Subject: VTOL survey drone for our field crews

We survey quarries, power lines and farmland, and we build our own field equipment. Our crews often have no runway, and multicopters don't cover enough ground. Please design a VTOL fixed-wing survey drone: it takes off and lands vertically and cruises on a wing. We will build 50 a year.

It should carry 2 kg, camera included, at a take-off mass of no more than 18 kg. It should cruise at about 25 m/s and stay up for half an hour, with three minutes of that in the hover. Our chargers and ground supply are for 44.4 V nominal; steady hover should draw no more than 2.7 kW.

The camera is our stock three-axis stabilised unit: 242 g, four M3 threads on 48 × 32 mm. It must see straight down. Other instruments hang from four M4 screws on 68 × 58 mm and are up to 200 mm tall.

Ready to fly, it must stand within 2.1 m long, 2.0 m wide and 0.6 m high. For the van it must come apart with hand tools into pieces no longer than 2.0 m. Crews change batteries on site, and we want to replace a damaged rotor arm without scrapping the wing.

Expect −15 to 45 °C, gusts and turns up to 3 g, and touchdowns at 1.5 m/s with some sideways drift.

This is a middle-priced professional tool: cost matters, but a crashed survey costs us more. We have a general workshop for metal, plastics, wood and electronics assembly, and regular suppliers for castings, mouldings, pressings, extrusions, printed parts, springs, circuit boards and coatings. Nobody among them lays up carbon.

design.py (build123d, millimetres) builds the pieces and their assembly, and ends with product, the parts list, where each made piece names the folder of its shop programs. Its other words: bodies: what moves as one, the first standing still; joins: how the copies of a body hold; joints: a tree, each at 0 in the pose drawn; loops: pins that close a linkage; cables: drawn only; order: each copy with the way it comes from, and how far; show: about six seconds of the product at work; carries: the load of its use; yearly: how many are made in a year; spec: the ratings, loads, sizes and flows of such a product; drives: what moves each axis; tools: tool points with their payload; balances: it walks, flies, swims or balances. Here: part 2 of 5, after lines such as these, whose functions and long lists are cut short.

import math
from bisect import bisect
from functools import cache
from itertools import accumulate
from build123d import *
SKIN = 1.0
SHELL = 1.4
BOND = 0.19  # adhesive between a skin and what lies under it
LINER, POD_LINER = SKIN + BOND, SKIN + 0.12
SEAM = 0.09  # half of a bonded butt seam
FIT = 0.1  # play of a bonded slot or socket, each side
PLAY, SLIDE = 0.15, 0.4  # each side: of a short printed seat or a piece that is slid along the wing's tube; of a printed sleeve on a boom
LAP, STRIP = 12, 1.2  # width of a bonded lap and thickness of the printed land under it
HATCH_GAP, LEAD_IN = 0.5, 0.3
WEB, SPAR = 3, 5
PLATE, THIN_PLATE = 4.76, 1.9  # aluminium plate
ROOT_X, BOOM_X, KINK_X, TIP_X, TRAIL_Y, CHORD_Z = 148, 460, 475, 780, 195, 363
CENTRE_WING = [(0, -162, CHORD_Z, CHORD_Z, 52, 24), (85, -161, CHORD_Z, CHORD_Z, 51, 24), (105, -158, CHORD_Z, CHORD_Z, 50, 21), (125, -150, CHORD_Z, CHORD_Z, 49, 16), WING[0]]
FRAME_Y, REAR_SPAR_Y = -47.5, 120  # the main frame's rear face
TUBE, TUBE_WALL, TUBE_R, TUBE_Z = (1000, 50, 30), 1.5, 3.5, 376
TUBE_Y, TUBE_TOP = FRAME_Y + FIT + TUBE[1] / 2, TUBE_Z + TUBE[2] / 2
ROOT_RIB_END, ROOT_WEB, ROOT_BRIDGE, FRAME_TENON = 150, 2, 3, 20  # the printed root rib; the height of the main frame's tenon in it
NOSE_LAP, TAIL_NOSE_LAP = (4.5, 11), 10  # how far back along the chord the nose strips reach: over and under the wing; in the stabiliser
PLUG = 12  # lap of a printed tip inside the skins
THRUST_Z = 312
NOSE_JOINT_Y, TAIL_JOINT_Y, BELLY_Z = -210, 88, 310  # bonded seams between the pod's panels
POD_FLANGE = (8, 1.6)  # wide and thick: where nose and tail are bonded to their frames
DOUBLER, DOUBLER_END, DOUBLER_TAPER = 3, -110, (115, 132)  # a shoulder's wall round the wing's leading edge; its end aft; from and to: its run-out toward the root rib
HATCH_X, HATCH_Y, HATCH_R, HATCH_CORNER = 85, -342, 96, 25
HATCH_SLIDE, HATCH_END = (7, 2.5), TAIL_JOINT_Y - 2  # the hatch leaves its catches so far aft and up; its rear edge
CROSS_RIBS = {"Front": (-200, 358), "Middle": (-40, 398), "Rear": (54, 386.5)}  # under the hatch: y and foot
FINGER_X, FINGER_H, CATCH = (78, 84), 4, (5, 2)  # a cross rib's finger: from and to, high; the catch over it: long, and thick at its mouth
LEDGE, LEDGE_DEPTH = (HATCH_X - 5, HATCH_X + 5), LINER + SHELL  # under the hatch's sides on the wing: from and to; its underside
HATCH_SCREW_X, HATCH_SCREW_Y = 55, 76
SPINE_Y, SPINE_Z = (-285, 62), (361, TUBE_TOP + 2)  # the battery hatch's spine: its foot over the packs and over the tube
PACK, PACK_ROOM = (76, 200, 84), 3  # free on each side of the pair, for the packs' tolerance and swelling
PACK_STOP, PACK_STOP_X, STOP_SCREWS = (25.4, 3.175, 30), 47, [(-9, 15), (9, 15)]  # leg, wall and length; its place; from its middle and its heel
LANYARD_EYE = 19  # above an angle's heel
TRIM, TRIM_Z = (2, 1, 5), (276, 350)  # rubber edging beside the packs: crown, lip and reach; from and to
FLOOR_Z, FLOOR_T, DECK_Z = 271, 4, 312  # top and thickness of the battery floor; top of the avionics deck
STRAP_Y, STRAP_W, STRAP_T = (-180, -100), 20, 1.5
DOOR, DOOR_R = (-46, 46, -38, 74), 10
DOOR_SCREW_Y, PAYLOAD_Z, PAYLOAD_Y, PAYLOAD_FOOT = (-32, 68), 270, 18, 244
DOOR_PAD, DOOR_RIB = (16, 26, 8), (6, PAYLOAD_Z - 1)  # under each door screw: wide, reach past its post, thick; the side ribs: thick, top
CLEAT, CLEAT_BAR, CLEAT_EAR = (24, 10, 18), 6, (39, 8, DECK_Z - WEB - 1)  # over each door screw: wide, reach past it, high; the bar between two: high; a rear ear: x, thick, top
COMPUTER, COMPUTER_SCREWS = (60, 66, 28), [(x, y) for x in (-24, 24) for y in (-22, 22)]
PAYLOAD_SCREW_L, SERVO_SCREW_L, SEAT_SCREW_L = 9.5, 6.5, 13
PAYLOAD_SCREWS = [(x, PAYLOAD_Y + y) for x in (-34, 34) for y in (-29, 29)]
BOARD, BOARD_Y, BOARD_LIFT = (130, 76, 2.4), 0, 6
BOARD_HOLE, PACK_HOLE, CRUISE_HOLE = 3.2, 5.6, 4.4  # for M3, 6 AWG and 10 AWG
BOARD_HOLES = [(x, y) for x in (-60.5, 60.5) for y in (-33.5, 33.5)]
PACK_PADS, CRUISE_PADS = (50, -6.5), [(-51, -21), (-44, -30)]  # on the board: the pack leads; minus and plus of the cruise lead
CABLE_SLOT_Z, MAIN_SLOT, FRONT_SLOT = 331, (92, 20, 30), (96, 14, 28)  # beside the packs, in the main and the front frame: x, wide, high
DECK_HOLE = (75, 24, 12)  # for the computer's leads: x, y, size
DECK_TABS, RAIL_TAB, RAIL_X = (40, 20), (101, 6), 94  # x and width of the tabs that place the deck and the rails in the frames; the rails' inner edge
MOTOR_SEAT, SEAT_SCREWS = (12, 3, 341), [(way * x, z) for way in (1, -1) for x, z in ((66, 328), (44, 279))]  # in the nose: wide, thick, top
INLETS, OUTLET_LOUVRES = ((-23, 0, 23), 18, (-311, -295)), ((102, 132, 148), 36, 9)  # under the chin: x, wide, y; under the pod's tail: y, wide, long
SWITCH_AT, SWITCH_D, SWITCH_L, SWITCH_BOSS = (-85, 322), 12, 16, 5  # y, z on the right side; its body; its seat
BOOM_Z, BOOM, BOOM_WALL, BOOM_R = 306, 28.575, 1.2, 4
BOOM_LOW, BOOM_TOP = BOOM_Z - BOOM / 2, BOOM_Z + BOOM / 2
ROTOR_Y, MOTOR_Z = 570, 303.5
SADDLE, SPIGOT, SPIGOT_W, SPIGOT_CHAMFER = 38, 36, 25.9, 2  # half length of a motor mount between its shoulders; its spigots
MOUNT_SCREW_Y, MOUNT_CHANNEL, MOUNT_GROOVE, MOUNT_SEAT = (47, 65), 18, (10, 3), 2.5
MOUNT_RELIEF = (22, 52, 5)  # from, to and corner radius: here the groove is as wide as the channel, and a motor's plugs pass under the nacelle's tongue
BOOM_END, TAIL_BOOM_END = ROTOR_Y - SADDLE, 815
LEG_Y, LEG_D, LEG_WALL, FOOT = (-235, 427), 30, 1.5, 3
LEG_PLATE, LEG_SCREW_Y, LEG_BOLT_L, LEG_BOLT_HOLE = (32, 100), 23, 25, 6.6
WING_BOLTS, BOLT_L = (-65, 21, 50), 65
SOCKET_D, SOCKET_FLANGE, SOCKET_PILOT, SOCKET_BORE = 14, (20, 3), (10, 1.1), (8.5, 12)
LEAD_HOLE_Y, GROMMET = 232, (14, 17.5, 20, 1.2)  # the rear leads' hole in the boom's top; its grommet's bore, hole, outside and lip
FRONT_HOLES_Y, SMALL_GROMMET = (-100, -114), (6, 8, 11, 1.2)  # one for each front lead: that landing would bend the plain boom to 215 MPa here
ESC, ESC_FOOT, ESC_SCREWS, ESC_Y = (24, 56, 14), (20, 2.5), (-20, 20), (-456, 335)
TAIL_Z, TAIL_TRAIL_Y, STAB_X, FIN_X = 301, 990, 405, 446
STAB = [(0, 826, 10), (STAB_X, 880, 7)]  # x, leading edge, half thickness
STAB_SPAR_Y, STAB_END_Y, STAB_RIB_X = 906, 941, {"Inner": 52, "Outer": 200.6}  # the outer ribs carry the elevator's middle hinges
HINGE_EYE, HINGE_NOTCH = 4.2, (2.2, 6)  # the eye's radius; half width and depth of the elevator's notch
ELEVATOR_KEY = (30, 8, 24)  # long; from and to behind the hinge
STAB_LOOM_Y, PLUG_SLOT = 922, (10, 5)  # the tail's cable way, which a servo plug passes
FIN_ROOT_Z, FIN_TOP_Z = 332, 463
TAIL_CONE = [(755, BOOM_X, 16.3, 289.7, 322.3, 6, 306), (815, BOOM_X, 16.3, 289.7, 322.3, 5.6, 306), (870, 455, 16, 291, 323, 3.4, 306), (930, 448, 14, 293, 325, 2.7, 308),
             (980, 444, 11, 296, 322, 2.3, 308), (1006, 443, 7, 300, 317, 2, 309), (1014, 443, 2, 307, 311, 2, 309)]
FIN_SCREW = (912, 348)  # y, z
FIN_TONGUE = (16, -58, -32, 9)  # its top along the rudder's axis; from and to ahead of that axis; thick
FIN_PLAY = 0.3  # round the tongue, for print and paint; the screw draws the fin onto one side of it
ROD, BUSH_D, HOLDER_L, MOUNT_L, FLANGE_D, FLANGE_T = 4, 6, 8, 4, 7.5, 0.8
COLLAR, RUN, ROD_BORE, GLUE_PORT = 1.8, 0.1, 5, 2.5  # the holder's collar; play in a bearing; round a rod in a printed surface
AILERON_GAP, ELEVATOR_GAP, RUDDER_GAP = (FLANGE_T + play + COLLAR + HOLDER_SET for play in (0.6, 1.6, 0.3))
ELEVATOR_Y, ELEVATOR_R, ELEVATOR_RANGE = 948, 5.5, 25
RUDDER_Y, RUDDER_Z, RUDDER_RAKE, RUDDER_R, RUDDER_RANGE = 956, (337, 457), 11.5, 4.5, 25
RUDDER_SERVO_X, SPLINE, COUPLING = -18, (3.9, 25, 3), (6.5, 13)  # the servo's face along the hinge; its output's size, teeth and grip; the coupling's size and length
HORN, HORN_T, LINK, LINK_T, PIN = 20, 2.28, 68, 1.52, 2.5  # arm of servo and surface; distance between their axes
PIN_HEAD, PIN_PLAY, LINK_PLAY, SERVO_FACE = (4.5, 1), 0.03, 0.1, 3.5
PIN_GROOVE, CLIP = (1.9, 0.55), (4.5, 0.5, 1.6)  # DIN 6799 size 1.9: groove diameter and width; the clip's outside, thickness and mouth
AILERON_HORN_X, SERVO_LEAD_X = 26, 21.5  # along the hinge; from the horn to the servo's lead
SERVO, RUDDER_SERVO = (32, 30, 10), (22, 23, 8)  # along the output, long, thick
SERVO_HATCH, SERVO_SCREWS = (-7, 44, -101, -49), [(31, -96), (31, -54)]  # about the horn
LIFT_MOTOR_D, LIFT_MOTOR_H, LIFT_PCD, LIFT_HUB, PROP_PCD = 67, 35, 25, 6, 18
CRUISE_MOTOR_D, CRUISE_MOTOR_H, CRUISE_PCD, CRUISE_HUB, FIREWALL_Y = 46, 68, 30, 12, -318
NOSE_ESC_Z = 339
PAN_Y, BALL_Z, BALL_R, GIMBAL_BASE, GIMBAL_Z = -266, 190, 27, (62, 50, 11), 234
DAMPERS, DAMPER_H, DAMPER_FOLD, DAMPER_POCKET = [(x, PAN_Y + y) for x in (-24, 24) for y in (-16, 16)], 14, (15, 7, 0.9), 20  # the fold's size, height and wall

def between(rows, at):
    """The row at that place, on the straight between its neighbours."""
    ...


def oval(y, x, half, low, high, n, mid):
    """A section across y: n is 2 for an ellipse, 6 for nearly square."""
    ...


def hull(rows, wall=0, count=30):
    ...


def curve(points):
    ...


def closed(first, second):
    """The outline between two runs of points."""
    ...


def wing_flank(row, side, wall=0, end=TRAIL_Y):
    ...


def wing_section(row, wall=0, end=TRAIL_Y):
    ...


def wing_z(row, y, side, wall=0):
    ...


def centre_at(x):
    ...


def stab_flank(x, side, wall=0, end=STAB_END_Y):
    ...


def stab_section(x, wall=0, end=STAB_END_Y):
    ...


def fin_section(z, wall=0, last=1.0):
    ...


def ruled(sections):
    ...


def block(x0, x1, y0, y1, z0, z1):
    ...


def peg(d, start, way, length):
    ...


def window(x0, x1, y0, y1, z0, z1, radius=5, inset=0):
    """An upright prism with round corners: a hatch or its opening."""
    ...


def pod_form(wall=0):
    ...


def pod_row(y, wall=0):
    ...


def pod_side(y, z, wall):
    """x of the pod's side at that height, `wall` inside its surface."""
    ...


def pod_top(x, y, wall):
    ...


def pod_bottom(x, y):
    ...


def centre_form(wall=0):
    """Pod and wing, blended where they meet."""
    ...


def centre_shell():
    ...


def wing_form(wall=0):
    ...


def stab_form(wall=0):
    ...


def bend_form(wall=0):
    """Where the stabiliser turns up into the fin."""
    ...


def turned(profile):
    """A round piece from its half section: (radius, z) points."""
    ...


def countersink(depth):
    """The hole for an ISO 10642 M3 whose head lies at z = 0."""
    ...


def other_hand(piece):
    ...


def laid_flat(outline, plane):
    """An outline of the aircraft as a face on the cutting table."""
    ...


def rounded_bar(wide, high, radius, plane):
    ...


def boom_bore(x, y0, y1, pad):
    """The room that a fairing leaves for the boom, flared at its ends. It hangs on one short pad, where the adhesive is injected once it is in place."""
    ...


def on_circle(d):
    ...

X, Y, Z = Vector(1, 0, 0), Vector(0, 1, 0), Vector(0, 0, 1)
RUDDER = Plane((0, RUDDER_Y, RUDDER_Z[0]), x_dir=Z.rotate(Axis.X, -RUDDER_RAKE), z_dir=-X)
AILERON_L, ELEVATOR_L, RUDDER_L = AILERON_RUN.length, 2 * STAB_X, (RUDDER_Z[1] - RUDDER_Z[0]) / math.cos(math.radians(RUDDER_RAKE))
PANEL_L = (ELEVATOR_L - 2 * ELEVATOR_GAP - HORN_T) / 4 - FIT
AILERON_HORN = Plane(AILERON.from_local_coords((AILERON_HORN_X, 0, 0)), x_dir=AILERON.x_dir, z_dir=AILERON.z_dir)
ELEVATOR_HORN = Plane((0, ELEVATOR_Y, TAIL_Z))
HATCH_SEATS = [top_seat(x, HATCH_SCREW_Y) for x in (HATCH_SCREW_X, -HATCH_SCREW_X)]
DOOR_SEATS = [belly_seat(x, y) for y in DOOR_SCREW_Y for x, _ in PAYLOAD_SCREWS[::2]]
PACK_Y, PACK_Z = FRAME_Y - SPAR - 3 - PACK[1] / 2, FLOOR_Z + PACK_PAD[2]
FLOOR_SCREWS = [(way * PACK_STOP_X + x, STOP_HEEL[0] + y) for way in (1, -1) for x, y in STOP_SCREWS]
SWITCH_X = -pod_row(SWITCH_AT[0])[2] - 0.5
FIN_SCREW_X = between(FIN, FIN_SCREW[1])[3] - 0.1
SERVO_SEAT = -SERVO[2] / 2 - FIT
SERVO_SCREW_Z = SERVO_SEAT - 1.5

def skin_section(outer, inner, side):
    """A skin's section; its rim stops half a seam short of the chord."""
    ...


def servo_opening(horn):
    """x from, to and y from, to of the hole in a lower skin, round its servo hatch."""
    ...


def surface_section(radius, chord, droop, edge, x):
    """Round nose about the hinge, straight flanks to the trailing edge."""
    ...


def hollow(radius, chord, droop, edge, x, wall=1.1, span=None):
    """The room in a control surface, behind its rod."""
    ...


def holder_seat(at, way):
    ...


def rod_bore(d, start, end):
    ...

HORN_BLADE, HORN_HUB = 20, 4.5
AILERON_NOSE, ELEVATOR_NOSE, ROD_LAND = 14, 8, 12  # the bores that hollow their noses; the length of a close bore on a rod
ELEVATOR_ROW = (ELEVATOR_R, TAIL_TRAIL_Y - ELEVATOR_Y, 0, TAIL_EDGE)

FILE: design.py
def make_elevator_panel():
    """A quarter of the elevator, notched at one end for a hinge eye; four are bonded end to end over keys"""
    long, front, rear = ELEVATOR_KEY
    land = PANEL_L - HINGE_NOTCH[0] - ROD_LAND
    with BuildPart() as panel:
        extrude(Face(surface_section(*ELEVATOR_ROW, 0)), amount=PANEL_L, dir=X)
        extrude(Face(hollow(*ELEVATOR_ROW, 0)), amount=PANEL_L, dir=X, mode=Mode.SUBTRACT)
        add([rod_bore(ELEVATOR_NOSE, ROD_LAND, land), block(ROD_LAND, land, 0, 6, -3, 3)], mode=Mode.SUBTRACT)
        add([rod_bore(ROD + 2 * PLAY, 0, PANEL_L), holder_seat(0, 1), peg(GLUE_PORT, (HOLDER_L / 2, 0, -10), Z, 20)], mode=Mode.SUBTRACT)
        add(block(PANEL_L - HINGE_NOTCH[0], PANEL_L + 1, -10, HINGE_NOTCH[1], -10, 10), mode=Mode.SUBTRACT)
        for x in (long / 2 + PLAY, PANEL_L - long / 2 - PLAY - STRIP):  # the keys stop at these webs
            extrude(Face(hollow(*ELEVATOR_ROW, x, 0.5, (front + 4, rear - 4))), amount=STRIP, dir=X)
    return panel.part


def make_elevator_key():
    """Lines up two panels and carries the servo's torque between them"""
    long, *span = ELEVATOR_KEY
    with BuildPart() as key:
        extrude(Face(hollow(*ELEVATOR_ROW, -long / 2, 1.1 + PLAY, span)), amount=long, dir=X)
        chamfer(key.faces().filter_by(Axis.X).edges(), LEAD_IN)
    return key.part


def horn(blade_outline, hub):
    """Bonded into its surface by the blade; the arm hangs below the rod"""
    with BuildPart() as plate:
        with BuildSketch():
            Circle(hub)
            Polygon(*blade_outline, align=None)
            Polygon((-3, 0), (-1.5, -8), (-3, -HORN), (3, -HORN), (hub + 4, 0), align=None)
            with Locations((0, -HORN)):
                Circle(3)
                Circle(PIN / 2, mode=Mode.SUBTRACT)
            Circle((ROD + FIT) / 2, mode=Mode.SUBTRACT)
        extrude(amount=HORN_T)
    return plate.part


def make_aileron_horn():
    return horn([(0, HORN_HUB), (0, -8), (HORN_BLADE, -8), (HORN_BLADE, 1)], HORN_HUB)


def make_elevator_arm_rib():
    radius, chord, _, edge = ELEVATOR_ROW
    with BuildPart() as rib:
        add(horn([(0, radius + 0.3), (0, -radius - 0.3), (chord, -edge - 0.3), (chord, edge + 0.3)], radius + 0.3))
        extrude(laid_flat(hollow(*ELEVATOR_ROW, 0, span=(ELEVATOR_KEY[1] - PLAY, ELEVATOR_KEY[2] + PLAY)), Plane.YZ), amount=HORN_T, mode=Mode.SUBTRACT)
    return rib.part


def make_servo_link():
    """As long as servo and hinge lie apart, so that the linkage is a parallelogram"""
    with BuildPart() as link:
        with BuildSketch():
            SlotCenterToCenter(LINK, 7)
            with Locations((-LINK / 2, 0), (LINK / 2, 0)):
                Circle(PIN / 2, mode=Mode.SUBTRACT)
        extrude(amount=LINK_T)
    return link.part


PIN_GRIP = HORN_T + LINK_T + 2 * LINK_PLAY
PIN_L = PIN_GRIP + PIN_GROOVE[1] + 1.2


def make_link_pin():
    """Passes link and arm, and an E-clip holds it"""
    r, head, neck, lip = (PIN - PIN_PLAY) / 2, PIN_HEAD[0] / 2, PIN_GROOVE[0] / 2, PIN_GRIP + PIN_GROOVE[1]
    return turned([(0, -PIN_HEAD[1]), (head, -PIN_HEAD[1]), (head, 0), (r, 0), (r, PIN_GRIP), (neck, PIN_GRIP), (neck, lip), (r, lip),
                   (r, PIN_L - LEAD_IN), (r - LEAD_IN, PIN_L), (0, PIN_L)])


def flanged_bush(bore, flange, length):
    r = BUSH_D / 2
    return turned([(bore / 2, -flange), (FLANGE_D / 2, -flange), (FLANGE_D / 2, 0), (r, 0), (r, length - LEAD_IN), (r - LEAD_IN, length), (bore / 2, length)])


def make_hinge_holder():
    """Bonded into the surface's end; its collar sets the end play"""
    return flanged_bush(ROD + FIT, COLLAR, HOLDER_L)


def make_hinge_mount():
    """The plain bearing of a hinge rod"""
    return flanged_bush(ROD + RUN, FLANGE_T, MOUNT_L)


def servo_frame(room, horn_plane):
    """Bonded on the lower skin; the servo's lugs slide into its slots, and the hatch shuts it in. Its plug draws out through the channel"""
    x0, x1, y0, y1 = SERVO_HATCH
    tall, long, thick = SERVO
    with BuildPart() as frame:
        add(window(x0 - 3, x1 + 3, y0 - 3, y1 + 3, -30, thick / 2 + 1.6, 7))
        add(horn_plane.to_local_coords(room), mode=Mode.INTERSECT)
        add([window(*SERVO_HATCH, -31, SERVO_SEAT),
             block(SERVO_FACE - FIT, SERVO_FACE + tall + FIT, -LINK + 8 - long - FIT, -LINK + 8 + FIT, -31, thick / 2 + FIT),
             block(SERVO_FACE + 6.5 - FIT, SERVO_FACE + 8.5 + FIT, -LINK + 2 - long - FIT, -LINK + 14 + FIT, -31, thick / 2 + FIT),
             block(x0 + 2, SERVO_FACE, -LINK - 12, -LINK + 12, -31, 20),
             block(SERVO_LEAD_X - PLUG_SLOT[0] / 2, SERVO_LEAD_X + PLUG_SLOT[0] / 2, -LINK, y1 + 4, -6, 2),
             *[peg(1.7, (x, y, -31), Z, 34) for x, y in SERVO_SCREWS]], mode=Mode.SUBTRACT)
    return frame.part


def servo_hatch(form, horn_plane):
    """Flush with the lower skin, with a slot for the servo's arm"""
    with BuildPart() as hatch:
        add(window(*SERVO_HATCH, -30, SERVO_SEAT, inset=HATCH_GAP))
        add(horn_plane.to_local_coords(form), mode=Mode.INTERSECT)
        add(block(-2.5, 2.5, -LINK - 12, -LINK + 12, -31, 0), mode=Mode.SUBTRACT)
        for x, y in SERVO_SCREWS:
            add([peg(2.5, (x, y, -31), Z, 31), peg(5, (x, y, SERVO_SCREW_Z), -Z, 20)], mode=Mode.SUBTRACT)
    return hatch.part


@cache
def make_left_servo_frame():
    return servo_frame(wing_form(LINER), AILERON_HORN)


@cache
def make_left_servo_hatch():
    return servo_hatch(wing_form(), AILERON_HORN)


def make_right_servo_frame():
    return other_hand(make_left_servo_frame())


def make_right_servo_hatch():
    return other_hand(make_left_servo_hatch())


def make_tail_servo_frame():
    return servo_frame(stab_form(LINER), ELEVATOR_HORN)


def make_tail_servo_hatch():
    return servo_hatch(stab_form(), ELEVATOR_HORN)


# ---------------------------------------------------------------- tail

def stab_skin(side):
    with BuildPart() as skin:
        add(ruled(skin_section(stab_flank(x, side), stab_flank(x, side, SKIN), side) for x in (SEAM - STAB_X, 0, STAB_X - SEAM)))
        if side < 0:
            add(window(*servo_opening(ELEVATOR_HORN), TAIL_Z - 20, TAIL_Z), mode=Mode.SUBTRACT)
    return skin.part


def make_upper_tail_skin():
    return stab_skin(1)


def make_lower_tail_skin():
    return stab_skin(-1)


def stab_half(x, y):
    """Half the height of a square-cut stabiliser spar."""
    return min(stab_flank(x, 1, LINER, y + way * WEB / 2)[-1].Z for way in (1, -1)) - TAIL_Z


def stab_spar(y, tip, ribs, lap):
    places = [k * tip / 4 for k in range(-4, 5)]
    with BuildPart() as spar:
        with BuildSketch():
            Polygon(*[(x, TAIL_Z - stab_half(x, y)) for x in places], *[(x, TAIL_Z + stab_half(x, y)) for x in places[::-1]], align=None)
            with Locations(*[(way * x, TAIL_Z - lap) for x in ribs for way in (1, -1)]):
                Rectangle(WEB + 2 * FIT, 20, align=(Align.CENTER, Align.MAX), mode=Mode.SUBTRACT)
            if y == STAB_SPAR_Y:
                with Locations((SERVO_LEAD_X, TAIL_Z - 1)):
                    SlotOverall(*PLUG_SLOT, mode=Mode.SUBTRACT)
        extrude(amount=WEB)
    return spar.part


def make_front_tail_spar():
    """Notched for the ribs, with a slot for the elevator servo's lead"""
    return stab_spar(STAB_SPAR_Y, STAB_X - PLUG - FIT, STAB_RIB_X.values(), 2)


def make_rear_tail_spar():
    """Closes the stabiliser ahead of the elevator"""
    return stab_spar(STAB_END_Y - WEB / 2, STAB_X - SEAM, [STAB_RIB_X["Outer"]], 0)


def tail_nose_strip(x0, x1):
    """Backs the seam along the leading edge; turned over, it fits the other half"""
    with BuildPart() as strip:
        add(ruled(stab_section(x, LINER, between(STAB, x)[1] + TAIL_NOSE_LAP) for x in (x0, x1)))
    return strip.part


def make_inner_tail_nose_strip():
    return tail_nose_strip(FIT, STAB_RIB_X["Outer"] - WEB / 2 - FIT)


def make_outer_tail_nose_strip():
    return tail_nose_strip(STAB_RIB_X["Outer"] + WEB / 2 + FIT, STAB_X - PLUG - FIT)


def stab_rib(name):
    x = STAB_RIB_X[name] + WEB / 2
    with BuildPart() as rib:
        with BuildSketch():
            add(laid_flat(stab_section(x, LINER, STAB_END_Y - WEB - FIT), Plane.YZ.offset(x)))
            with Locations((STAB_SPAR_Y, TAIL_Z - 2)):
                Rectangle(WEB + 2 * FIT, 20, align=(Align.CENTER, Align.MIN), mode=Mode.SUBTRACT)
            with Locations((STAB_LOOM_Y, TAIL_Z), (STAB_SPAR_Y - 16, TAIL_Z)):
                SlotOverall(*PLUG_SLOT, mode=Mode.SUBTRACT)
            if name == "Inner":  # it ends behind the nose strip
                with Locations((between(STAB, x)[1] + TAIL_NOSE_LAP, TAIL_Z)):
                    Rectangle(20, 20, align=(Align.MAX, Align.CENTER), mode=Mode.SUBTRACT)
            if name == "Outer":  # it passes the rear spar and ends in a bearing for the elevator's rod
                with Locations((ELEVATOR_Y - 7, TAIL_Z)):
                    SlotCenterToCenter(14, 2 * HINGE_EYE)
                with Locations((ELEVATOR_Y, TAIL_Z)):
                    Circle((ROD + RUN) / 2, mode=Mode.SUBTRACT)
                with Locations((STAB_END_Y - WEB / 2, TAIL_Z)):
                    Rectangle(WEB + 2 * FIT, 20, align=(Align.CENTER, Align.MIN), mode=Mode.SUBTRACT)
        extrude(amount=WEB)
    return rib.part


def make_inner_tail_rib():
    return stab_rib("Inner")


def make_outer_tail_rib():
    return stab_rib("Outer")


def fin_tongue(play):
    """Rises from the tail corner into the fin, with a lead-in at its top."""
    top, front, rear, thick = FIN_TONGUE
    with BuildPart() as tongue:
        add(block(-20, top + play, front - play, rear + play, -thick / 2 - play, thick / 2 + play))
        chamfer(tongue.faces().sort_by(Axis.X)[-1].edges(), 1)
        add(RUDDER.to_local_coords(block(-20, 20, 860, 960, FIN_ROOT_Z - 2, 400)), mode=Mode.INTERSECT)
    return RUDDER * tongue.part


@cache
def make_left_tail_corner():
    """Ends the boom and turns the stabiliser up to the fin, which sits on its tongue; the rudder servo is bedded in its pocket."""
    tall, long, thick = RUDDER_SERVO
    with BuildPart() as room:
        add(hull(TAIL_CONE, SHELL))
        add(block(FIN_X - 40, FIN_X + 40, TAIL_BOOM_END + 4, 926, 280, 340), mode=Mode.INTERSECT)
    with BuildPart() as corner:
        add(hull(TAIL_CONE))
        add(bend_form())
        extrude(Face(stab_section(STAB_X, LINER, STAB_END_Y - WEB - FIT)), amount=PLUG, dir=-X)
        for cut in (room.part, bend_form(SHELL), boom_bore(BOOM_X, TAIL_CONE[0][0], TAIL_BOOM_END, (TAIL_CONE[0][0] + 5, TAIL_BOOM_END - 5)),
                    peg(20, (BOOM_X, TAIL_BOOM_END - 1, BOOM_Z), Y, 8),
                    Solid.extrude(Face(rounded_bar(*PLUG_SLOT, 2, Plane((STAB_X - PLUG - 1, STAB_LOOM_Y, TAIL_Z), x_dir=Y, z_dir=X))), X * (PLUG + 9)),
                    peg(BUSH_D + 2 * PLAY, (STAB_X, ELEVATOR_Y, TAIL_Z), X, MOUNT_L + 2),
                    peg(PLUG_SLOT[0], (FIN_X + 1, 920, BOOM_Z + 4), Y, 20),
                    Pos(FIN_X, 0, 0) * (RUDDER * block(RUDDER_SERVO_X - tall - FIT, 5, 5.5 - long - BOND, 5.5 + BOND, -thick / 2 - BOND, thick / 2 + BOND))):
            add(cut, mode=Mode.SUBTRACT)
        add(Pos(FIN_X, 0, 0) * fin_tongue(0))
        add(peg(4, (FIN_X - 10, *FIN_SCREW), X, 20), mode=Mode.SUBTRACT)
    return corner.part


def make_right_tail_corner():
    return other_hand(make_left_tail_corner())


def make_fin():
    """Hollow, with the rudder's cove; one screw holds it on the corner's tongue, and its foot keeps the servo in its pocket."""
    (low, high), (top, front, *_) = RUDDER_Z, FIN_TONGUE
    with BuildPart() as room:
        add(ruled(fin_section(z, 1.2, 0.54) for z in RUDDER_Z))
        add(RUDDER * block(-30, top + 2, front - 3, 10, -10, 10), mode=Mode.SUBTRACT)
    with BuildPart() as cove:
        add(RUDDER * block(-30, RUDDER_L + 30, -3.6, 80, -10, 10))
        add(RUDDER * peg(2 * RUDDER_R + 1.6, (-30, 0, 0), X, RUDDER_L + 60))
        add(block(-20, 20, 900, 1050, low, high), mode=Mode.INTERSECT)
    with BuildPart() as fin:
        add(ruled(fin_section(z) for z in (FIN_ROOT_Z + FIT, FIN_TOP_Z)))
        add(RUDDER * block(RUDDER_SERVO_X + FIT, -4, -15, -7, -3, 3))
        add([room.part, cove.part, Pos(FIT - FIN_PLAY, 0, 0) * fin_tongue(FIN_PLAY)], mode=Mode.SUBTRACT)
        add(RUDDER * peg(BUSH_D + 2 * PLAY, (-10, 0, 0), X, RUDDER_L + 20), mode=Mode.SUBTRACT)
        add([RUDDER * peg(FLANGE_D + 0.3, (0, 0, 0), X, RUDDER_L), RUDDER * peg(COUPLING[0] + 1, (-MOUNT_L, 0, 0), -X, 6)], mode=Mode.SUBTRACT)
        add(Plane((FIN_SCREW_X, *FIN_SCREW), z_dir=X) * countersink(FIN_SCREW_X), mode=Mode.SUBTRACT)
        add([RUDDER * peg(4, (along, 0, 0), -Y, 28) for along in (top + 8, RUDDER_L - 20)], mode=Mode.SUBTRACT)  # powder leaves here
    return fin.part


def make_rudder():
    """Hollow, and open at its foot. The rod goes in dry; adhesive is injected through the port into the land over the lower holder, close to the servo."""
    low, high, land = RUDDER_Z[0] + 2, RUDDER_Z[1] - 2, RUDDER_GAP + HOLDER_L
    with BuildPart() as room:
        add(ruled(fin_section(z, 1.1, 0.92) for z in (FIN_ROOT_Z, high - 2)))
        add(RUDDER * block(-30, RUDDER_L - RUDDER_GAP - 2, 6.5, 80, -10, 10), mode=Mode.INTERSECT)
    with BuildPart() as rudder:
        add(ruled(fin_section(z) for z in (FIN_ROOT_Z, FIN_TOP_Z)))
        add(RUDDER * block(-30, RUDDER_L + 30, 0, 80, -10, 10), mode=Mode.INTERSECT)
        add(RUDDER * peg(2 * RUDDER_R, (-30, 0, 0), X, RUDDER_L + 60))
        add(block(-20, 20, 900, 1050, low, high), mode=Mode.INTERSECT)
        add([room.part, *[RUDDER * block(x, x + 10, -6, 5, -10, 10) for x in (RUDDER_GAP - 10, RUDDER_L - RUDDER_GAP)]], mode=Mode.SUBTRACT)
        for cut in (rod_bore(ROD + 2 * PLAY, 0, RUDDER_L), rod_bore(ROD_BORE, land + 2 * ROD_LAND, RUDDER_L),
                    holder_seat(RUDDER_GAP, 1), holder_seat(RUDDER_L - RUDDER_GAP, -1), peg(GLUE_PORT, (land + ROD_LAND, 0, 0), Z, 10)):
            add(RUDDER * cut, mode=Mode.SUBTRACT)
    return rudder.part


# ---------------------------------------------------------------- pod

def hatch_room(gap):
    """What the battery hatch takes out of the pod's top."""
    side, front, rear = HATCH_X + gap, HATCH_Y - gap, TAIL_JOINT_Y + gap if gap > 0 else HATCH_END
    with BuildPart() as room:
        with BuildSketch(Plane.YZ):
            Polygon((front - 1, 325), (-60, 325), (-60, 370), (rear, 370), (rear, 430), (front - 1, 430), align=None)
        extrude(amount=HATCH_R, both=True)
        with BuildSketch(Plane((0, HATCH_Y + HATCH_R, 320))) as plan:
            Circle(HATCH_R + gap)
            Rectangle(2 * HATCH_R + 2, 400, align=(Align.CENTER, Align.MIN))
            Rectangle(2 * side, 900, mode=Mode.INTERSECT)
            fillet([v for v in plan.vertices() if v.Y < -1 and abs(v.X) > side - 1], HATCH_CORNER + gap)
        extrude(amount=120, mode=Mode.INTERSECT)
    return room.part

def top_strip(x, y0, y1, outer, inner, row=centre_at):
    """Side view of a strip under the wing's top, between two depths."""
    places = [y0 + (y1 - y0) * k / 8 for k in range(9)]
    return Face(closed(*([Vector(x, y, wing_z(row(x), y, 1, depth)) for y in places] for depth in (outer, inner))))


def pod_flange(y, way):
    """The ring inside a panel's rim that is bonded to a frame's face."""
    wide, thick = POD_FLANGE
    y += way * SEAM
    return Solid.extrude(Face(oval(*pod_row(y, 0.8 * SKIN)), [oval(*pod_row(y, wide))]), Y * way * thick)


def pod_lap(y0, y1, levels):
    """A land inside the pod's left side. levels(y): the heights of its free edge, of the seam, and of the edge that is part of its panel."""
    def section(y):
        free, seam, fast = levels(y)
        loose = [free + (seam - free) * share for share in (0, 0.4, 0.75, 1)]
        outline = [*[(z, LINER) for z in loose], (seam, SKIN / 2), (fast, SKIN / 2), *[(z, LINER + STRIP) for z in (fast, *loose[::-1])]]
        return Wire.make_polygon([(pod_side(y, z, wall), y, z) for z, wall in outline])
    return Solid.make_loft([section(y0 + (y1 - y0) * k / 6) for k in range(7)])


def hatch_ledge(y0, y1):
    """Under the battery hatch's side, clear of the packs' way in."""
    seam = lambda y: pod_top(HATCH_X + 1, y, SKIN / 2)
    return pod_lap(y0, y1, lambda y: (pod_top(PACK[0] + PACK_ROOM, y, LINER + STRIP), seam(y), seam(y) - 4))


def under_hatch(x, y, wall=LINER):
    """z at that depth under the top of the pod or, further aft, of the wing."""
    return pod_top(x, y, wall) if y < CENTRE_WING[0][1] else wing_z(centre_at(x), y, 1, wall)


def catch_line(y):
    """(y, z) of a catch's underside at its cross rib's front face, and at its mouth. It rises as the hatch slides, so it draws the hatch down as that goes home."""
    (long, thick), (aft, up), front = CATCH, HATCH_SLIDE, y - WEB / 2
    mouth = under_hatch(FINGER_X[1], front + long, LINER if y < FRAME_Y else LEDGE_DEPTH) - thick
    return (front, mouth - long * up / aft), (front + long, mouth)


def finger_way(y):
    """From and to: where a finger rises past the ledge, behind its catch."""
    return y - WEB / 2 + CATCH[0], y + WEB / 2 + HATCH_SLIDE[0] + 1.5


def front_catch():
    """Takes the front cross rib's finger; a cheek ties it to the shoulder's skin and the front frame."""
    (front, low), (mouth, high) = catch_line(CROSS_RIBS["Front"][0])
    frame, cheek = NOSE_JOINT_Y + WEB + FIT, HATCH_X + 1
    section = lambda x, foot, wall: Wire.make_polygon([*[(x, y, z) for y, z in foot], *[(x, y, under_hatch(x, y, wall)) for y, _ in foot[::-1]]])
    with BuildPart() as catch:
        add(ruled(section(x, [(front, low), (mouth, high)], LINER + PLAY) for x in (FINGER_X[0] + 1, cheek + 0.5)))
        add(ruled(section(x, [(frame, low - 4), (mouth + 1, low - 4)], SKIN / 2) for x in (cheek, LEDGE[1])))
    return catch.part


def shoulder_doubler():
    """The packs and the nose hang on the shoulder's front, so its wall is thicker there and its blend solid. It runs out toward the root rib, which slides in past it"""
    start, end = DOUBLER_TAPER
    wall = lambda x: min(DOUBLER, LINER + (DOUBLER - LINER) * (end - x) / (end - start))
    stub = Solid.make_loft([wing_section([x, *centre_at(x)[1:]], wall(x), FRAME_Y) for x in range(end, PACK[0], -5)])
    with BuildPart() as doubler:
        add(block(HATCH_X + HATCH_GAP, end - FIT, NOSE_JOINT_Y + WEB + PLAY, DOUBLER_END, DECK_Z + 1, 430))
        add(centre_form(SKIN / 2), mode=Mode.INTERSECT)
        add([pod_form(DOUBLER), stub], mode=Mode.SUBTRACT)
    return doubler.part


def make_catch_rail():
    """Bonded under a shoulder's ledge, between the main frame and the pod's tail; the fingers of two cross ribs drop into its slots and slide forward"""
    (aft, up), ribs, front, rear = HATCH_SLIDE, list(CROSS_RIBS.values())[1:], FRAME_Y + FIT, TAIL_JOINT_Y
    top = [Vector(y, under_hatch(LEDGE[1], y, LEDGE_DEPTH + FIT)) for y in (front + (rear - front) * k / 8 for k in range(9))]
    with BuildPart() as rail:
        with BuildSketch():
            with BuildLine():
                add(curve(top))
                Polyline(top[-1], (rear, ribs[1][1]), ribs[1], (-10, ribs[0][1]), (front, ribs[0][1]), top[0])
            make_face()
            for y, _ in ribs:
                (face, low), mouth = catch_line(y)
                floor, end = low - FINGER_H - 2 * SLIDE, finger_way(y)[1]
                Polygon((face - 0.7, floor), (face + WEB + 1, floor), (end, floor + up), (end, 430), (mouth[0], 430), mouth, (face - 0.7, low - 0.7 * up / aft), align=None, mode=Mode.SUBTRACT)
        extrude(amount=SPAR)
    return rail.part


DAMPER_TOP = GIMBAL_Z + GIMBAL_BASE[2] + DAMPER_H
GIMBAL_LEAD = (0, PAN_Y - 8)


def make_nose():
    """With the motor plate's seat and the bosses of the camera's dampers. Cooling air enters through and round the motor, and under the chin."""
    (wide, thick, top), (inlet_x, inlet_w, inlet_y), seat_y = MOTOR_SEAT, INLETS, FIREWALL_Y - FIT
    with BuildPart() as fittings:
        add(block(-90, 90, seat_y - thick, seat_y, 235, top))
        extrude(Face(oval(*pod_row(FIREWALL_Y, wide))), amount=2 * thick, dir=-Y, mode=Mode.SUBTRACT)
        add([peg(9, (x, seat_y, z), -Y, SEAT_SCREW_L - 2) for x, z in SEAT_SCREWS])
        add([peg(DAMPER_POCKET + 3, (x, y, 235), Z, DAMPER_TOP + 3 - 235) for x, y in DAMPERS])
        add(pod_form(SKIN / 2), mode=Mode.INTERSECT)
    ledge = hatch_ledge(-270, NOSE_JOINT_Y - 6)
    with BuildPart() as nose:
        add(centre_shell())
        add(block(-150, 150, -400, NOSE_JOINT_Y - SEAM, 200, 430), mode=Mode.INTERSECT)
        add(pod_flange(NOSE_JOINT_Y, -1))
        add(hatch_room(HATCH_GAP / 2), mode=Mode.SUBTRACT)
        add(fittings.part)
        add([ledge, other_hand(ledge)])
        add(peg(CRUISE_MOTOR_D + 3, (0, -380, THRUST_Z), Y, 20), mode=Mode.SUBTRACT)
        add([window(x - inlet_w / 2, x + inlet_w / 2, *inlet_y, 235, FLOOR_Z, 4) for x in inlet_x], mode=Mode.SUBTRACT)
        add(peg(10, (*GIMBAL_LEAD, 235), Z, 30), mode=Mode.SUBTRACT)
        add([peg(2.2, (x, seat_y, z), -Y, SEAT_SCREW_L - PLATE + 0.7) for x, z in SEAT_SCREWS], mode=Mode.SUBTRACT)
        for x, y in DAMPERS:
            add([peg(DAMPER_POCKET, (x, y, DAMPER_TOP), -Z, 20), peg(3.4, (x, y, DAMPER_TOP), Z, 10)], mode=Mode.SUBTRACT)
    return nose.part


@cache
def make_left_shoulder():
    """The pod's side and the wing's root fillet, with the ledges that the hatch lies on, its front catch, the lips that the belly laps and a flange on the rear frame."""
    (wide, thick), face = POD_FLANGE, TAIL_JOINT_Y - WEB - SEAM
    front, middle, rear = (finger_way(y) for y, _ in CROSS_RIBS.values())
    with BuildPart() as flange:
        add(block(0, ROOT_X, face - thick, face, DECK_Z + 4, DECK_Z + 40))
        add(pod_form(SKIN / 2), mode=Mode.INTERSECT)
        extrude(Face(oval(*pod_row(face + 1, wide))), amount=thick + 2, dir=-Y, mode=Mode.SUBTRACT)
    with BuildPart() as shoulder:
        add(centre_shell())
        add(block(0, ROOT_X - SEAM, NOSE_JOINT_Y + SEAM, TAIL_JOINT_Y - SEAM, BELLY_Z + SEAM, 430), mode=Mode.INTERSECT)
        add(hatch_room(HATCH_GAP / 2), mode=Mode.SUBTRACT)
        for y0, y1 in ((-120, FRAME_Y - SPAR - 1), (FRAME_Y + 1, middle[0]), (middle[1], rear[0]), (rear[1], TAIL_JOINT_Y - 4)):
            extrude(top_strip(LEDGE[1], y0, y1, LINER + FIT, LEDGE_DEPTH), amount=LEDGE[1] - LEDGE[0], dir=-X)
            extrude(top_strip(LEDGE[1], y0 + 1, y1 - 1, SKIN / 2, LINER + SHELL / 2), amount=4, dir=-X)
        add([hatch_ledge(front[1], -174), flange.part, front_catch()])
        for y0, y1 in ((NOSE_JOINT_Y + WEB, FRAME_Y - SPAR), (FRAME_Y, TAIL_JOINT_Y - WEB)):
            add(pod_lap(y0 + PLAY, y1 - PLAY, lambda y: (BELLY_Z - LAP, BELLY_Z + HATCH_GAP, DECK_Z + 2)))
        add(shoulder_doubler())
    return shoulder.part


def make_right_shoulder():
    """Carries the arming switch"""
    y, z = SWITCH_AT
    with BuildPart() as shoulder:
        add(other_hand(make_left_shoulder()))
        add(peg(17, (SWITCH_X, y, z), X, SWITCH_BOSS))
        add(peg(SWITCH_D + FIT, (SWITCH_X, y, z), X, 8), mode=Mode.SUBTRACT)
    return shoulder.part


WALL_X = ROOT_X - LAP - FIT


def make_pod_tail():
    """With the web that joins the rear spars, a lip under the hatch's rear edge and the lugs for its screws; cooling air leaves by its open end and the louvres under it."""
    louvre_y, louvre_w, louvre_l = OUTLET_LOUVRES
    with BuildPart() as web:
        add(centre_form(SKIN / 2))
        add(block(-WALL_X, WALL_X, REAR_SPAR_Y - WEB * 1.5 - FIT, REAR_SPAR_Y - WEB / 2 - FIT, 200, 430), mode=Mode.INTERSECT)
        add(peg(64, (0, REAR_SPAR_Y - 10, THRUST_Z + 4), Y, 20), mode=Mode.SUBTRACT)
    with BuildPart() as walls:  # they close the wing's stubs beside the rear frame and behind the spars
        with BuildSketch(Plane.XY.offset(340)):
            with Locations((WALL_X, TAIL_JOINT_Y + SEAM)):
                Rectangle(WALL_X - HATCH_SCREW_X - 10, POD_FLANGE[1], align=(Align.MAX, Align.MIN))
            with Locations((WALL_X, REAR_SPAR_Y + WEB)):
                Rectangle(POD_FLANGE[1], ROOT_RIB_END - REAR_SPAR_Y, align=(Align.MAX, Align.MIN))
            with Locations((ROOT_X - 2 * SEAM, ROOT_RIB_END + HATCH_GAP)):
                Rectangle(LAP, POD_FLANGE[1], align=(Align.MAX, Align.MIN))
                Rectangle(POD_FLANGE[1], TRAIL_Y - ROOT_RIB_END, align=(Align.MAX, Align.MIN))
            mirror(about=Plane.YZ)
        extrude(amount=90)
        add(centre_form(SKIN / 2), mode=Mode.INTERSECT)
    with BuildPart() as tail:
        add(centre_shell())
        add(block(SEAM - ROOT_X, ROOT_X - SEAM, TAIL_JOINT_Y + SEAM, 220, 200, 430), mode=Mode.INTERSECT)
        add([window(-louvre_w / 2, louvre_w / 2, y - louvre_l / 2, y + louvre_l / 2, 235, 300, 4) for y in louvre_y], mode=Mode.SUBTRACT)
        add([web.part, walls.part, pod_flange(TAIL_JOINT_Y, 1)])
        for y0, y1, outer, inner, half in ((HATCH_END - 4, TAIL_JOINT_Y + 7, LINER + FIT, LEDGE_DEPTH, FINGER_X[0]), (TAIL_JOINT_Y + 2, TAIL_JOINT_Y + 6, SKIN / 2, 2, FINGER_X[0] - 1)):
            add(ruled(top_strip(way * half, y0, y1, outer, inner).outer_wire() for way in (-1, 0, 1)))
        for at, way in HATCH_SEATS:
            extrude(top_strip(at.X, at.Y - 7, TAIL_JOINT_Y + 9, LINER, 9), amount=6, dir=X, both=True)
            extrude(top_strip(at.X, TAIL_JOINT_Y + 1, TAIL_JOINT_Y + 10, SKIN / 2, 5), amount=7, dir=X, both=True)
            add(peg(4, at, -way, 12), mode=Mode.SUBTRACT)
    return tail.part


def make_belly():
    with BuildPart() as belly:
        add(centre_shell())
        add(block(-150, 150, NOSE_JOINT_Y + SEAM, TAIL_JOINT_Y - SEAM, 200, BELLY_Z - SEAM), mode=Mode.INTERSECT)
        add(window(*DOOR, 200, 300, DOOR_R), mode=Mode.SUBTRACT)
    return belly.part


def make_battery_hatch():
    """Its tongue and the six fingers of its cross ribs hold it down: the wing's suction, 17 N, lifts its edges 0.3 between them. Its two screws keep it from sliding out."""
    with BuildPart() as hatch:
        add(centre_shell())
        add(hatch_room(-HATCH_GAP / 2), mode=Mode.INTERSECT)
        add([peg(3.4, at + way * 2, -way, 6) for at, way in HATCH_SEATS], mode=Mode.SUBTRACT)
    return hatch.part


def make_hatch_tongue():
    """Bonded under the hatch's front; slides under the nose's rim"""
    with BuildPart() as tongue:
        add(window(-12, 12, HATCH_Y - 5, HATCH_Y + 14, pod_row(HATCH_Y - 5)[4] - 5, 400, 4))
        add(pod_form(LINER), mode=Mode.INTERSECT)
    return tongue.part


def make_hatch_spine():
    """Bonded under the hatch, which the wing's suction would otherwise bow; it passes over the tube"""
    (front, rear), (low, high) = SPINE_Y, SPINE_Z
    pod = [Vector(y, pod_row(y, LINER)[4]) for y in (front + 15 * k for k in range(12))]
    wing = [Vector(p.Y, p.Z) for p in wing_flank(centre_at(0), 1, LINER + BOND, rear)]  # a thicker glue line where the formed sheet strays most
    foot = [(front, low), (-150, low), (-85, high), (TUBE_Y + TUBE[1] / 2 + 3, high), (30, CROSS_RIBS["Rear"][1]), (rear, CROSS_RIBS["Rear"][1])]
    with BuildPart() as spine:
        with BuildSketch():
            for top in (pod, wing):
                with BuildLine():
                    add(curve(top))
                    Polyline(top[-1], (top[-1].X, 340), (top[0].X, 340), top[0])
                make_face()
            Polygon((front - 1, 330), (rear + 1, 330), (rear + 1, foot[-1][1]), *foot[::-1], (front - 1, low), align=None, mode=Mode.SUBTRACT)
            with Locations(*[(y, cross_lap(y, z)) for y, z in CROSS_RIBS.values()]):
                Rectangle(WEB + 2 * FIT, 40, align=(Align.CENTER, Align.MAX), mode=Mode.SUBTRACT)
        extrude(amount=SPAR)
    return spine.part


def cross_lap(y, foot):
    """The level at which a cross rib and the spine are halved into each other."""
    return (under_hatch(0, y) + foot) / 2


def cross_rib(name):
    """Bonded under the hatch; a finger at each end slides under a catch"""
    (y, foot), (root, tip) = CROSS_RIBS[name], FINGER_X
    top = [Vector(x, min(under_hatch(abs(x), y + way * WEB / 2) for way in (1, -1))) for x in (root * k / 6 for k in range(-6, 7))]
    finger = catch_line(y)[0][1] - PLAY
    under = max(finger - FINGER_H, foot)
    end = [(root, finger), (tip, finger), (tip, under), (root, under), (root - 12, foot)]
    with BuildPart() as rib:
        with BuildSketch():
            with BuildLine():
                add(curve(top))
                Polyline(top[-1], *end, *[(-x, z) for x, z in end[::-1]], top[0])
            make_face()
            with Locations((0, cross_lap(y, foot))):
                Rectangle(SPAR + 2 * FIT, 40, align=(Align.CENTER, Align.MIN), mode=Mode.SUBTRACT)
        extrude(amount=WEB)
    return rib.part


def make_front_cross_rib():
    return cross_rib("Front")


def make_middle_cross_rib():
    return cross_rib("Middle")


def make_rear_cross_rib():
    return cross_rib("Rear")


def door_pad(at, way, wide):
    """The flat-topped pad that leads the payload from a post to a door screw."""
    _, reach, thick = DOOR_PAD
    return Plane(at, x_dir=way.cross(Y), z_dir=-way) * block(-wide / 2, wide / 2, -reach, reach, -3, thick)


def make_payload_door():
    """Four posts carry the computer's plate inside, and stand out below as the payload's mount: four M4 on 68 x 58, in one plane"""
    with BuildPart() as posts:
        add([door_pad(at, way, DOOR_PAD[0]) for at, way in DOOR_SEATS])
        add(window(*DOOR, 200, 300, DOOR_R, 2 * HATCH_GAP), mode=Mode.INTERSECT)
        add([block(x - DOOR_RIB[0] / 2, x + DOOR_RIB[0] / 2, PAYLOAD_SCREWS[0][1], PAYLOAD_SCREWS[1][1], 230, DOOR_RIB[1]) for x, _ in PAYLOAD_SCREWS[::2]])
        add([block(PAYLOAD_SCREWS[0][0], PAYLOAD_SCREWS[2][0], y - 1, y + 1, 230, PAYLOAD_Z - 4) for _, y in PAYLOAD_SCREWS[:2]])
        add(pod_form(SKIN / 2), mode=Mode.INTERSECT)
    with BuildPart() as door:
        add(centre_shell())
        add(window(*DOOR, 200, 300, DOOR_R, HATCH_GAP), mode=Mode.INTERSECT)
        add(posts.part)
        add([peg(10, (x, y, PAYLOAD_FOOT), Z, PAYLOAD_Z - PAYLOAD_FOOT) for x, y in PAYLOAD_SCREWS])
        add([peg(5, (x, y, PAYLOAD_FOOT), Z, 12) for x, y in PAYLOAD_SCREWS], mode=Mode.SUBTRACT)
        add([peg(1.7, (x, y, PAYLOAD_Z), -Z, PAYLOAD_SCREW_L - WEB + 1) for x, y in PAYLOAD_SCREWS], mode=Mode.SUBTRACT)
        add([peg(4.5, at + way * 2, -way, DOOR_PAD[2] + 4) for at, way in DOOR_SEATS], mode=Mode.SUBTRACT)
    return door.part


def door_cleat(seats, frame, edge, ears=False):
    """Bonded to the belly and a frame, across the end of the door's opening: a block over each of two door screws, and a low bar between them"""
    (wide, reach, high), (ear_x, ear_thick, ear_top), (x, y, z) = CLEAT, CLEAT_EAR, seats[1][0]
    inward = math.copysign(1, y - frame)
    with BuildPart() as cleat:
        add([window(at.X - wide / 2, at.X + wide / 2, *sorted((frame, y + reach * inward)), 230, z + high, 3) for at, _ in seats])
        add(block(-x, x, *sorted((frame, edge - inward)), 230, pod_bottom(0, frame) + CLEAT_BAR))
        if ears:
            with BuildSketch(Plane.YZ.offset(ear_x), Plane.YZ.offset(-ear_x)):
                Polygon((y + reach / 2 * inward, z + high), (frame, z + high), (frame, ear_top), (frame + 4 * inward, ear_top), align=None)
            extrude(amount=ear_thick / 2, both=True)
        add(pod_form(LINER), mode=Mode.INTERSECT)
        for at, way in seats:
            add([door_pad(at, way, 40) & block(-100, 100, *DOOR[2:], 200, 300), peg(5, at, -way, 2 * high)], mode=Mode.SUBTRACT)
    return cleat.part


def make_front_door_cleat():
    return door_cleat(DOOR_SEATS[:2], FRAME_Y + FIT, DOOR[2])


def make_rear_door_cleat():
    """Two ears reach up the thin rear frame to the deck."""
    return door_cleat(DOOR_SEATS[2:], TAIL_JOINT_Y - WEB - FIT, DOOR[3], ears=True)


def make_payload_plate():
    with BuildPart() as plate:
        with BuildSketch():
            RectangleRounded(78, 68, 4)
            with Locations(*[(x, y - PAYLOAD_Y) for x, y in PAYLOAD_SCREWS]):
                Circle(2.5 / 2, mode=Mode.SUBTRACT)
            with Locations(*COMPUTER_SCREWS):
                Circle(3.4 / 2, mode=Mode.SUBTRACT)
            Circle(14, mode=Mode.SUBTRACT)
        extrude(amount=WEB)
    return plate.part


def pod_outline(y):
    return laid_flat(oval(*pod_row(y, POD_LINER)), Plane.XZ.offset(-y))


def make_motor_plate():
    """Bonded and screwed to its seat in the nose, and the heat sink of the cruise motor's controller."""
    with BuildPart() as plate:
        with BuildSketch():
            add(laid_flat(oval(*pod_row(FIREWALL_Y, LINER + PLAY)), Plane.XZ.offset(-FIREWALL_Y)))
            with Locations((0, NOSE_ESC_Z + ESC_FOOT[0] / 2)):  # clear of the hatch
                Rectangle(200, 30, align=(Align.CENTER, Align.MIN), mode=Mode.SUBTRACT)
            with Locations(*SEAT_SCREWS, *[(x, NOSE_ESC_Z) for x in ESC_SCREWS]):
                Circle(3.4 / 2, mode=Mode.SUBTRACT)
            with Locations((0, THRUST_Z)):
                Circle(7, mode=Mode.SUBTRACT)
                with Locations(*on_circle(CRUISE_PCD)):
                    Circle(4.5 / 2, mode=Mode.SUBTRACT)
                with Locations((-45, -6), (45, -6)):  # for air and the motor's leads
                    Circle(18, mode=Mode.SUBTRACT)
                with Locations((0, -31)):
                    SlotOverall(50, 12, mode=Mode.SUBTRACT)
        extrude(amount=PLATE)
    return plate.part


def frame_slots(cable_slot, tabs, thick=WEB):
    """What a frame loses to the cables beside the packs, and to the tabs of deck and rails, which lie on their slots' floors."""
    with BuildSketch() as slots:
        for x, wide, high in cable_slot:
            with Locations((x, CABLE_SLOT_Z), (-x, CABLE_SLOT_Z)):
                SlotOverall(high, wide, rotation=90)
        for x, wide in tabs:
            with Locations((x, DECK_Z - WEB - FIT), (-x, DECK_Z - WEB - FIT)):
                Rectangle(wide + 2 * FIT, thick + 2 * FIT, align=(Align.CENTER, Align.MIN))
    return slots.sketch


def make_front_frame():
    """Backs the seam behind the nose; the packs lie through it"""
    slots = frame_slots([FRONT_SLOT], [RAIL_TAB])
    with BuildPart() as frame:
        with BuildSketch():
            add(pod_outline(NOSE_JOINT_Y))
            for z, half in ((FLOOR_Z - FLOOR_T, PACK[0] + FIT), (FLOOR_Z, PACK[0] + PACK_ROOM + TRIM[0])):
                with Locations((0, z)):
                    Rectangle(2 * half, 200, align=(Align.CENTER, Align.MIN), mode=Mode.SUBTRACT)
            add(slots, mode=Mode.SUBTRACT)
            with Locations((0, FLOOR_Z - 14)):
                SlotOverall(70, 9, mode=Mode.SUBTRACT)
        extrude(amount=WEB)
    return frame.part


FLOOR_TAB = 60


def make_main_frame():
    """Bonded along the tube, and tenoned into the root ribs: the pod hangs on it"""
    places = [k * WALL_X / 10 for k in range(-10, 11)]
    edge = lambda at, side: (at, side * min(side * wing_z(centre_at(at), y, side, LINER + 0.5) for y in (FRAME_Y, FRAME_Y - SPAR)))
    slots = frame_slots([MAIN_SLOT], [DECK_TABS, RAIL_TAB], SPAR - 1)
    with BuildPart() as frame:
        with BuildSketch():
            add(pod_outline(FRAME_Y))
            Polygon(*[edge(at, -1) for at in places], *[edge(at, 1) for at in places[::-1]], align=None)
            with Locations((0, TUBE_Z)):
                Rectangle(2 * ROOT_X + LAP, FRAME_TENON)
            with Locations((0, TUBE_TOP + 20)):  # under the hatch
                RectangleRounded(2 * PACK[0], 40, 8, mode=Mode.SUBTRACT)
            add(slots, mode=Mode.SUBTRACT)
            with GridLocations(76, 40, 2, 2), Locations((0, DECK_Z - 1)):
                SlotOverall(56, 22, mode=Mode.SUBTRACT)
            with Locations((-86, DECK_Z - 21), (86, DECK_Z - 21)):  # for the air that passes beside the packs
                Circle(10, mode=Mode.SUBTRACT)
            with Locations((0, FLOOR_Z - FLOOR_T)):
                Rectangle(FLOOR_TAB + 2 * FIT, SPAR, align=(Align.CENTER, Align.MIN), mode=Mode.SUBTRACT)
        extrude(amount=SPAR)
    return frame.part


def make_rear_frame():
    """Backs the seam ahead of the pod's tail"""
    slots = frame_slots([], [DECK_TABS])
    with BuildPart() as frame:
        with BuildSketch():
            add(pod_outline(TAIL_JOINT_Y))
            with Locations((0, DECK_Z + 26), (0, DECK_Z - 23)):
                SlotOverall(76, 28, mode=Mode.SUBTRACT)
            add(slots, mode=Mode.SUBTRACT)
        extrude(amount=WEB)
    return frame.part


def make_battery_floor():
    """The straps stay threaded through its slots; the front frame stops at its shoulders"""
    front, rear, side = PACK_Y - PACK[1] / 2, FRAME_Y - SPAR, PACK[0]
    shoulder = NOSE_JOINT_Y + WEB + FIT
    half = [(side - 12, front), (side, front + 20), (side, shoulder), (side + 8, shoulder), (side + 8, rear), (FLOOR_TAB / 2, rear), (FLOOR_TAB / 2, FRAME_Y)]
    with BuildPart() as floor:
        with BuildSketch():
            Polygon(*half, *[(-x, y) for x, y in half[::-1]], align=None)
            with Locations(*[(x, y) for x in (-side / 2, side / 2) for y in (-170, -95)]):
                RectangleRounded(50, 60, 10, mode=Mode.SUBTRACT)
            with Locations(*[(way * (side + STRAP_T), y) for way in (1, -1) for y in STRAP_Y]):
                Rectangle(2 * STRAP_T, STRAP_W + 2, mode=Mode.SUBTRACT)
            with Locations(*[(x, y - 5) for x, y in DAMPERS if y > front]):  # for the key of the camera's rear screws
                SlotCenterToCenter(10, 10, rotation=90, mode=Mode.SUBTRACT)
        extrude(amount=FLOOR_T)
        add([Pos(x, y, FLOOR_T) * countersink(FLOOR_T) for x, y in FLOOR_SCREWS], mode=Mode.SUBTRACT)
    return floor.part


def make_pack_stop():
    """An angle that is bolted under the battery floor and stands up ahead of a pack; the camera's lanyard is tied to its eye"""
    leg, wall, long = PACK_STOP
    with BuildPart() as stop:
        with BuildSketch(Plane.YZ):
            Polygon((0, 0), (leg, 0), (leg, wall), (wall, wall), (wall, leg), (0, leg), align=None)
        extrude(amount=long / 2, both=True)
        add([*[peg(3.4, (x, y, 0), Z, wall) for x, y in STOP_SCREWS], peg(3.4, (0, 0, LANYARD_EYE), Y, wall)], mode=Mode.SUBTRACT)
    return stop.part


def chine(y0, y1, way):
    """The inside of a shoulder's lip at the height of the deck."""
    return [Vector(way * pod_row(y, LINER + STRIP + PLAY)[2], y) for y in (y0 + (y1 - y0) * k / 8 for k in range(9))]


def make_avionics_deck():
    """Backs the belly's seam and carries the board and the autopilot"""
    with BuildPart() as deck:
        with BuildSketch():
            add(laid_flat(closed(*(chine(FRAME_Y + FIT, TAIL_JOINT_Y - WEB - FIT, way) for way in (1, -1))), Plane.XY))
            with Locations(*[(way * DECK_TABS[0], FRAME_Y - SPAR) for way in (1, -1)]):
                Rectangle(DECK_TABS[1], TAIL_JOINT_Y - FRAME_Y + SPAR, align=(Align.CENTER, Align.MIN))
            with Locations(*[(x, BOARD_Y + y) for x, y in BOARD_HOLES]):
                Circle(3.4 / 2, mode=Mode.SUBTRACT)
            with Locations((0, BOARD_Y)):
                RectangleRounded(100, 56, 10, mode=Mode.SUBTRACT)
            with Locations(DECK_HOLE[:2], (-DECK_HOLE[0], DECK_HOLE[1])):
                Circle(DECK_HOLE[2] / 2, mode=Mode.SUBTRACT)
        extrude(amount=WEB)
    return deck.part


def make_chine_rail():
    """Backs the belly's seam beside the packs"""
    outer = chine(NOSE_JOINT_Y + WEB + FIT, FRAME_Y - SPAR - FIT, 1)
    with BuildPart() as rail:
        with BuildSketch():
            add(laid_flat(closed(outer, [Vector(RAIL_X, point.Y) for point in outer]), Plane.XY))
            with Locations((RAIL_TAB[0], NOSE_JOINT_Y)):
                Rectangle(RAIL_TAB[1], FRAME_Y - HATCH_GAP - NOSE_JOINT_Y, align=(Align.CENTER, Align.MIN))
        extrude(amount=WEB)
    return rail.part


def make_power_board():
    """Shunts, the motors' outlets and four fused regulators: 12 V, 7.4 V and twice 5 V"""
    with BuildPart() as board:
        with BuildSketch():
            Rectangle(*BOARD[:2])
            with Locations(*BOARD_HOLES):
                Circle(BOARD_HOLE / 2, mode=Mode.SUBTRACT)
            with Locations(PACK_PADS, (-PACK_PADS[0], PACK_PADS[1])):
                Circle(PACK_HOLE / 2, mode=Mode.SUBTRACT)
            with Locations(*CRUISE_PADS):
                Circle(CRUISE_HOLE / 2, mode=Mode.SUBTRACT)
        extrude(amount=BOARD[2])
    return board.part


# ---------------------------------------------------------------- booms and legs

SLEEVE_HOLE, LEG_HOLES = 14.5, [(-LEG_SCREW_Y, 4.5), (0, LEG_BOLT_HOLE), (LEG_SCREW_Y, 4.5)]
LEG_THREADS = [(-LEG_SCREW_Y, 4), (0, 6), (LEG_SCREW_Y, 4)]
# Holes through one wall: y, 1 for the top or -1 for the bottom, size
BOOM_HOLES = [*[(way * (ROTOR_Y - y), -1, 4.5) for y in MOUNT_SCREW_Y for way in (1, -1)], *[(y + step, -1, d) for y in LEG_Y for step, d in LEG_HOLES],
              *[(y + step, -1, 3.4) for y in ESC_Y for step in ESC_SCREWS], *[(y, 1, SMALL_GROMMET[1]) for y in FRONT_HOLES_Y], (LEAD_HOLE_Y, 1, GROMMET[1]),
              *[(y, face, d) for y in WING_BOLTS for face, d in ((1, SOCKET_PILOT[0] + FIT), (-1, SLEEVE_HOLE))]]
TAIL_BOOM_HOLES = [(ROTOR_Y + y, -1, 4.5) for y in MOUNT_SCREW_Y]


def boom_tube(y0, y1, holes):
    with BuildPart() as tube:
        with BuildSketch(Plane.XZ.offset(-y1)):
            RectangleRounded(BOOM, BOOM, BOOM_R)
            RectangleRounded(BOOM - 2 * BOOM_WALL, BOOM - 2 * BOOM_WALL, BOOM_R - BOOM_WALL, mode=Mode.SUBTRACT)
        extrude(amount=y1 - y0)
        add([peg(d, (0, y, 0), Z * face, BOOM) for y, face, d in holes], mode=Mode.SUBTRACT)
    return tube.part


def make_boom():
    return boom_tube(-BOOM_END, BOOM_END, BOOM_HOLES)


def make_tail_boom():
    return boom_tube(ROTOR_Y + SADDLE, TAIL_BOOM_END, TAIL_BOOM_HOLES)


MOUNT_HALF, MOUNT_H, MOUNT_FLOOR, MOUNT_NOTCH, MOUNT_SHOULDER = SADDLE + SPIGOT, BOOM_WALL + SPIGOT_W, MOTOR_Z - BOOM_LOW, 8, SADDLE - 2


def make_motor_mount():
    """A saddle for the lift motor between two spigots that enter the booms; the motor's leads and plugs lie in its channel, and the tail's in the groove under them"""
    side, low, c = SPIGOT_W / 2, SPIGOT_CHAMFER + BOOM_WALL, SPIGOT_CHAMFER
    half, (near, far, radius) = [(side - low, 0), (side, low), (side, MOUNT_H - c), (side - c, MOUNT_H)], MOUNT_RELIEF
    with BuildPart() as mount:
        with BuildSketch(Plane.XZ):
            Polygon(*half, *[(-x, z) for x, z in half[::-1]], align=None)
        extrude(amount=MOUNT_HALF, both=True)
        with BuildSketch(Plane.XY.offset(MOUNT_FLOOR)):
            Rectangle(2 * SPIGOT_W, 2 * MOUNT_SHOULDER)
            Rectangle(MOUNT_CHANNEL, 3 * MOUNT_HALF)
        extrude(amount=MOUNT_H, mode=Mode.SUBTRACT)
        with BuildSketch(Plane.XY.offset(MOUNT_FLOOR)):
            Rectangle(MOUNT_GROOVE[0], 3 * MOUNT_HALF)
            with Locations(*[(0, way * (near + far) / 2) for way in (1, -1)]):
                RectangleRounded(MOUNT_CHANNEL, far - near, radius)
        extrude(amount=-MOUNT_GROOVE[1], mode=Mode.SUBTRACT)
        with BuildSketch():  # the booms' ends stop at these two steps
            with Locations((0, SADDLE + SPIGOT), (0, -SADDLE - SPIGOT)):
                Rectangle(2 * SPIGOT_W, 2 * SPIGOT)
        extrude(amount=BOOM_WALL, mode=Mode.SUBTRACT)
        with BuildSketch():  # open seats for the motor's screw heads
            with Locations(*[(x + math.copysign(5, x), y) for x, y in on_circle(LIFT_PCD)]):
                SlotCenterToCenter(10, MOUNT_NOTCH)
        extrude(amount=MOUNT_SEAT, mode=Mode.SUBTRACT)
        with Locations(*on_circle(LIFT_PCD)):
            Hole(4.3 / 2)
        with Locations(*[(0, way * y) for y in MOUNT_SCREW_Y for way in (1, -1)]):
            Hole(4 / 2)
    return mount.part


PHASE_ROOM = 4.8  # under the tongue that holds a lift motor's leads down, 2 clear of its bell
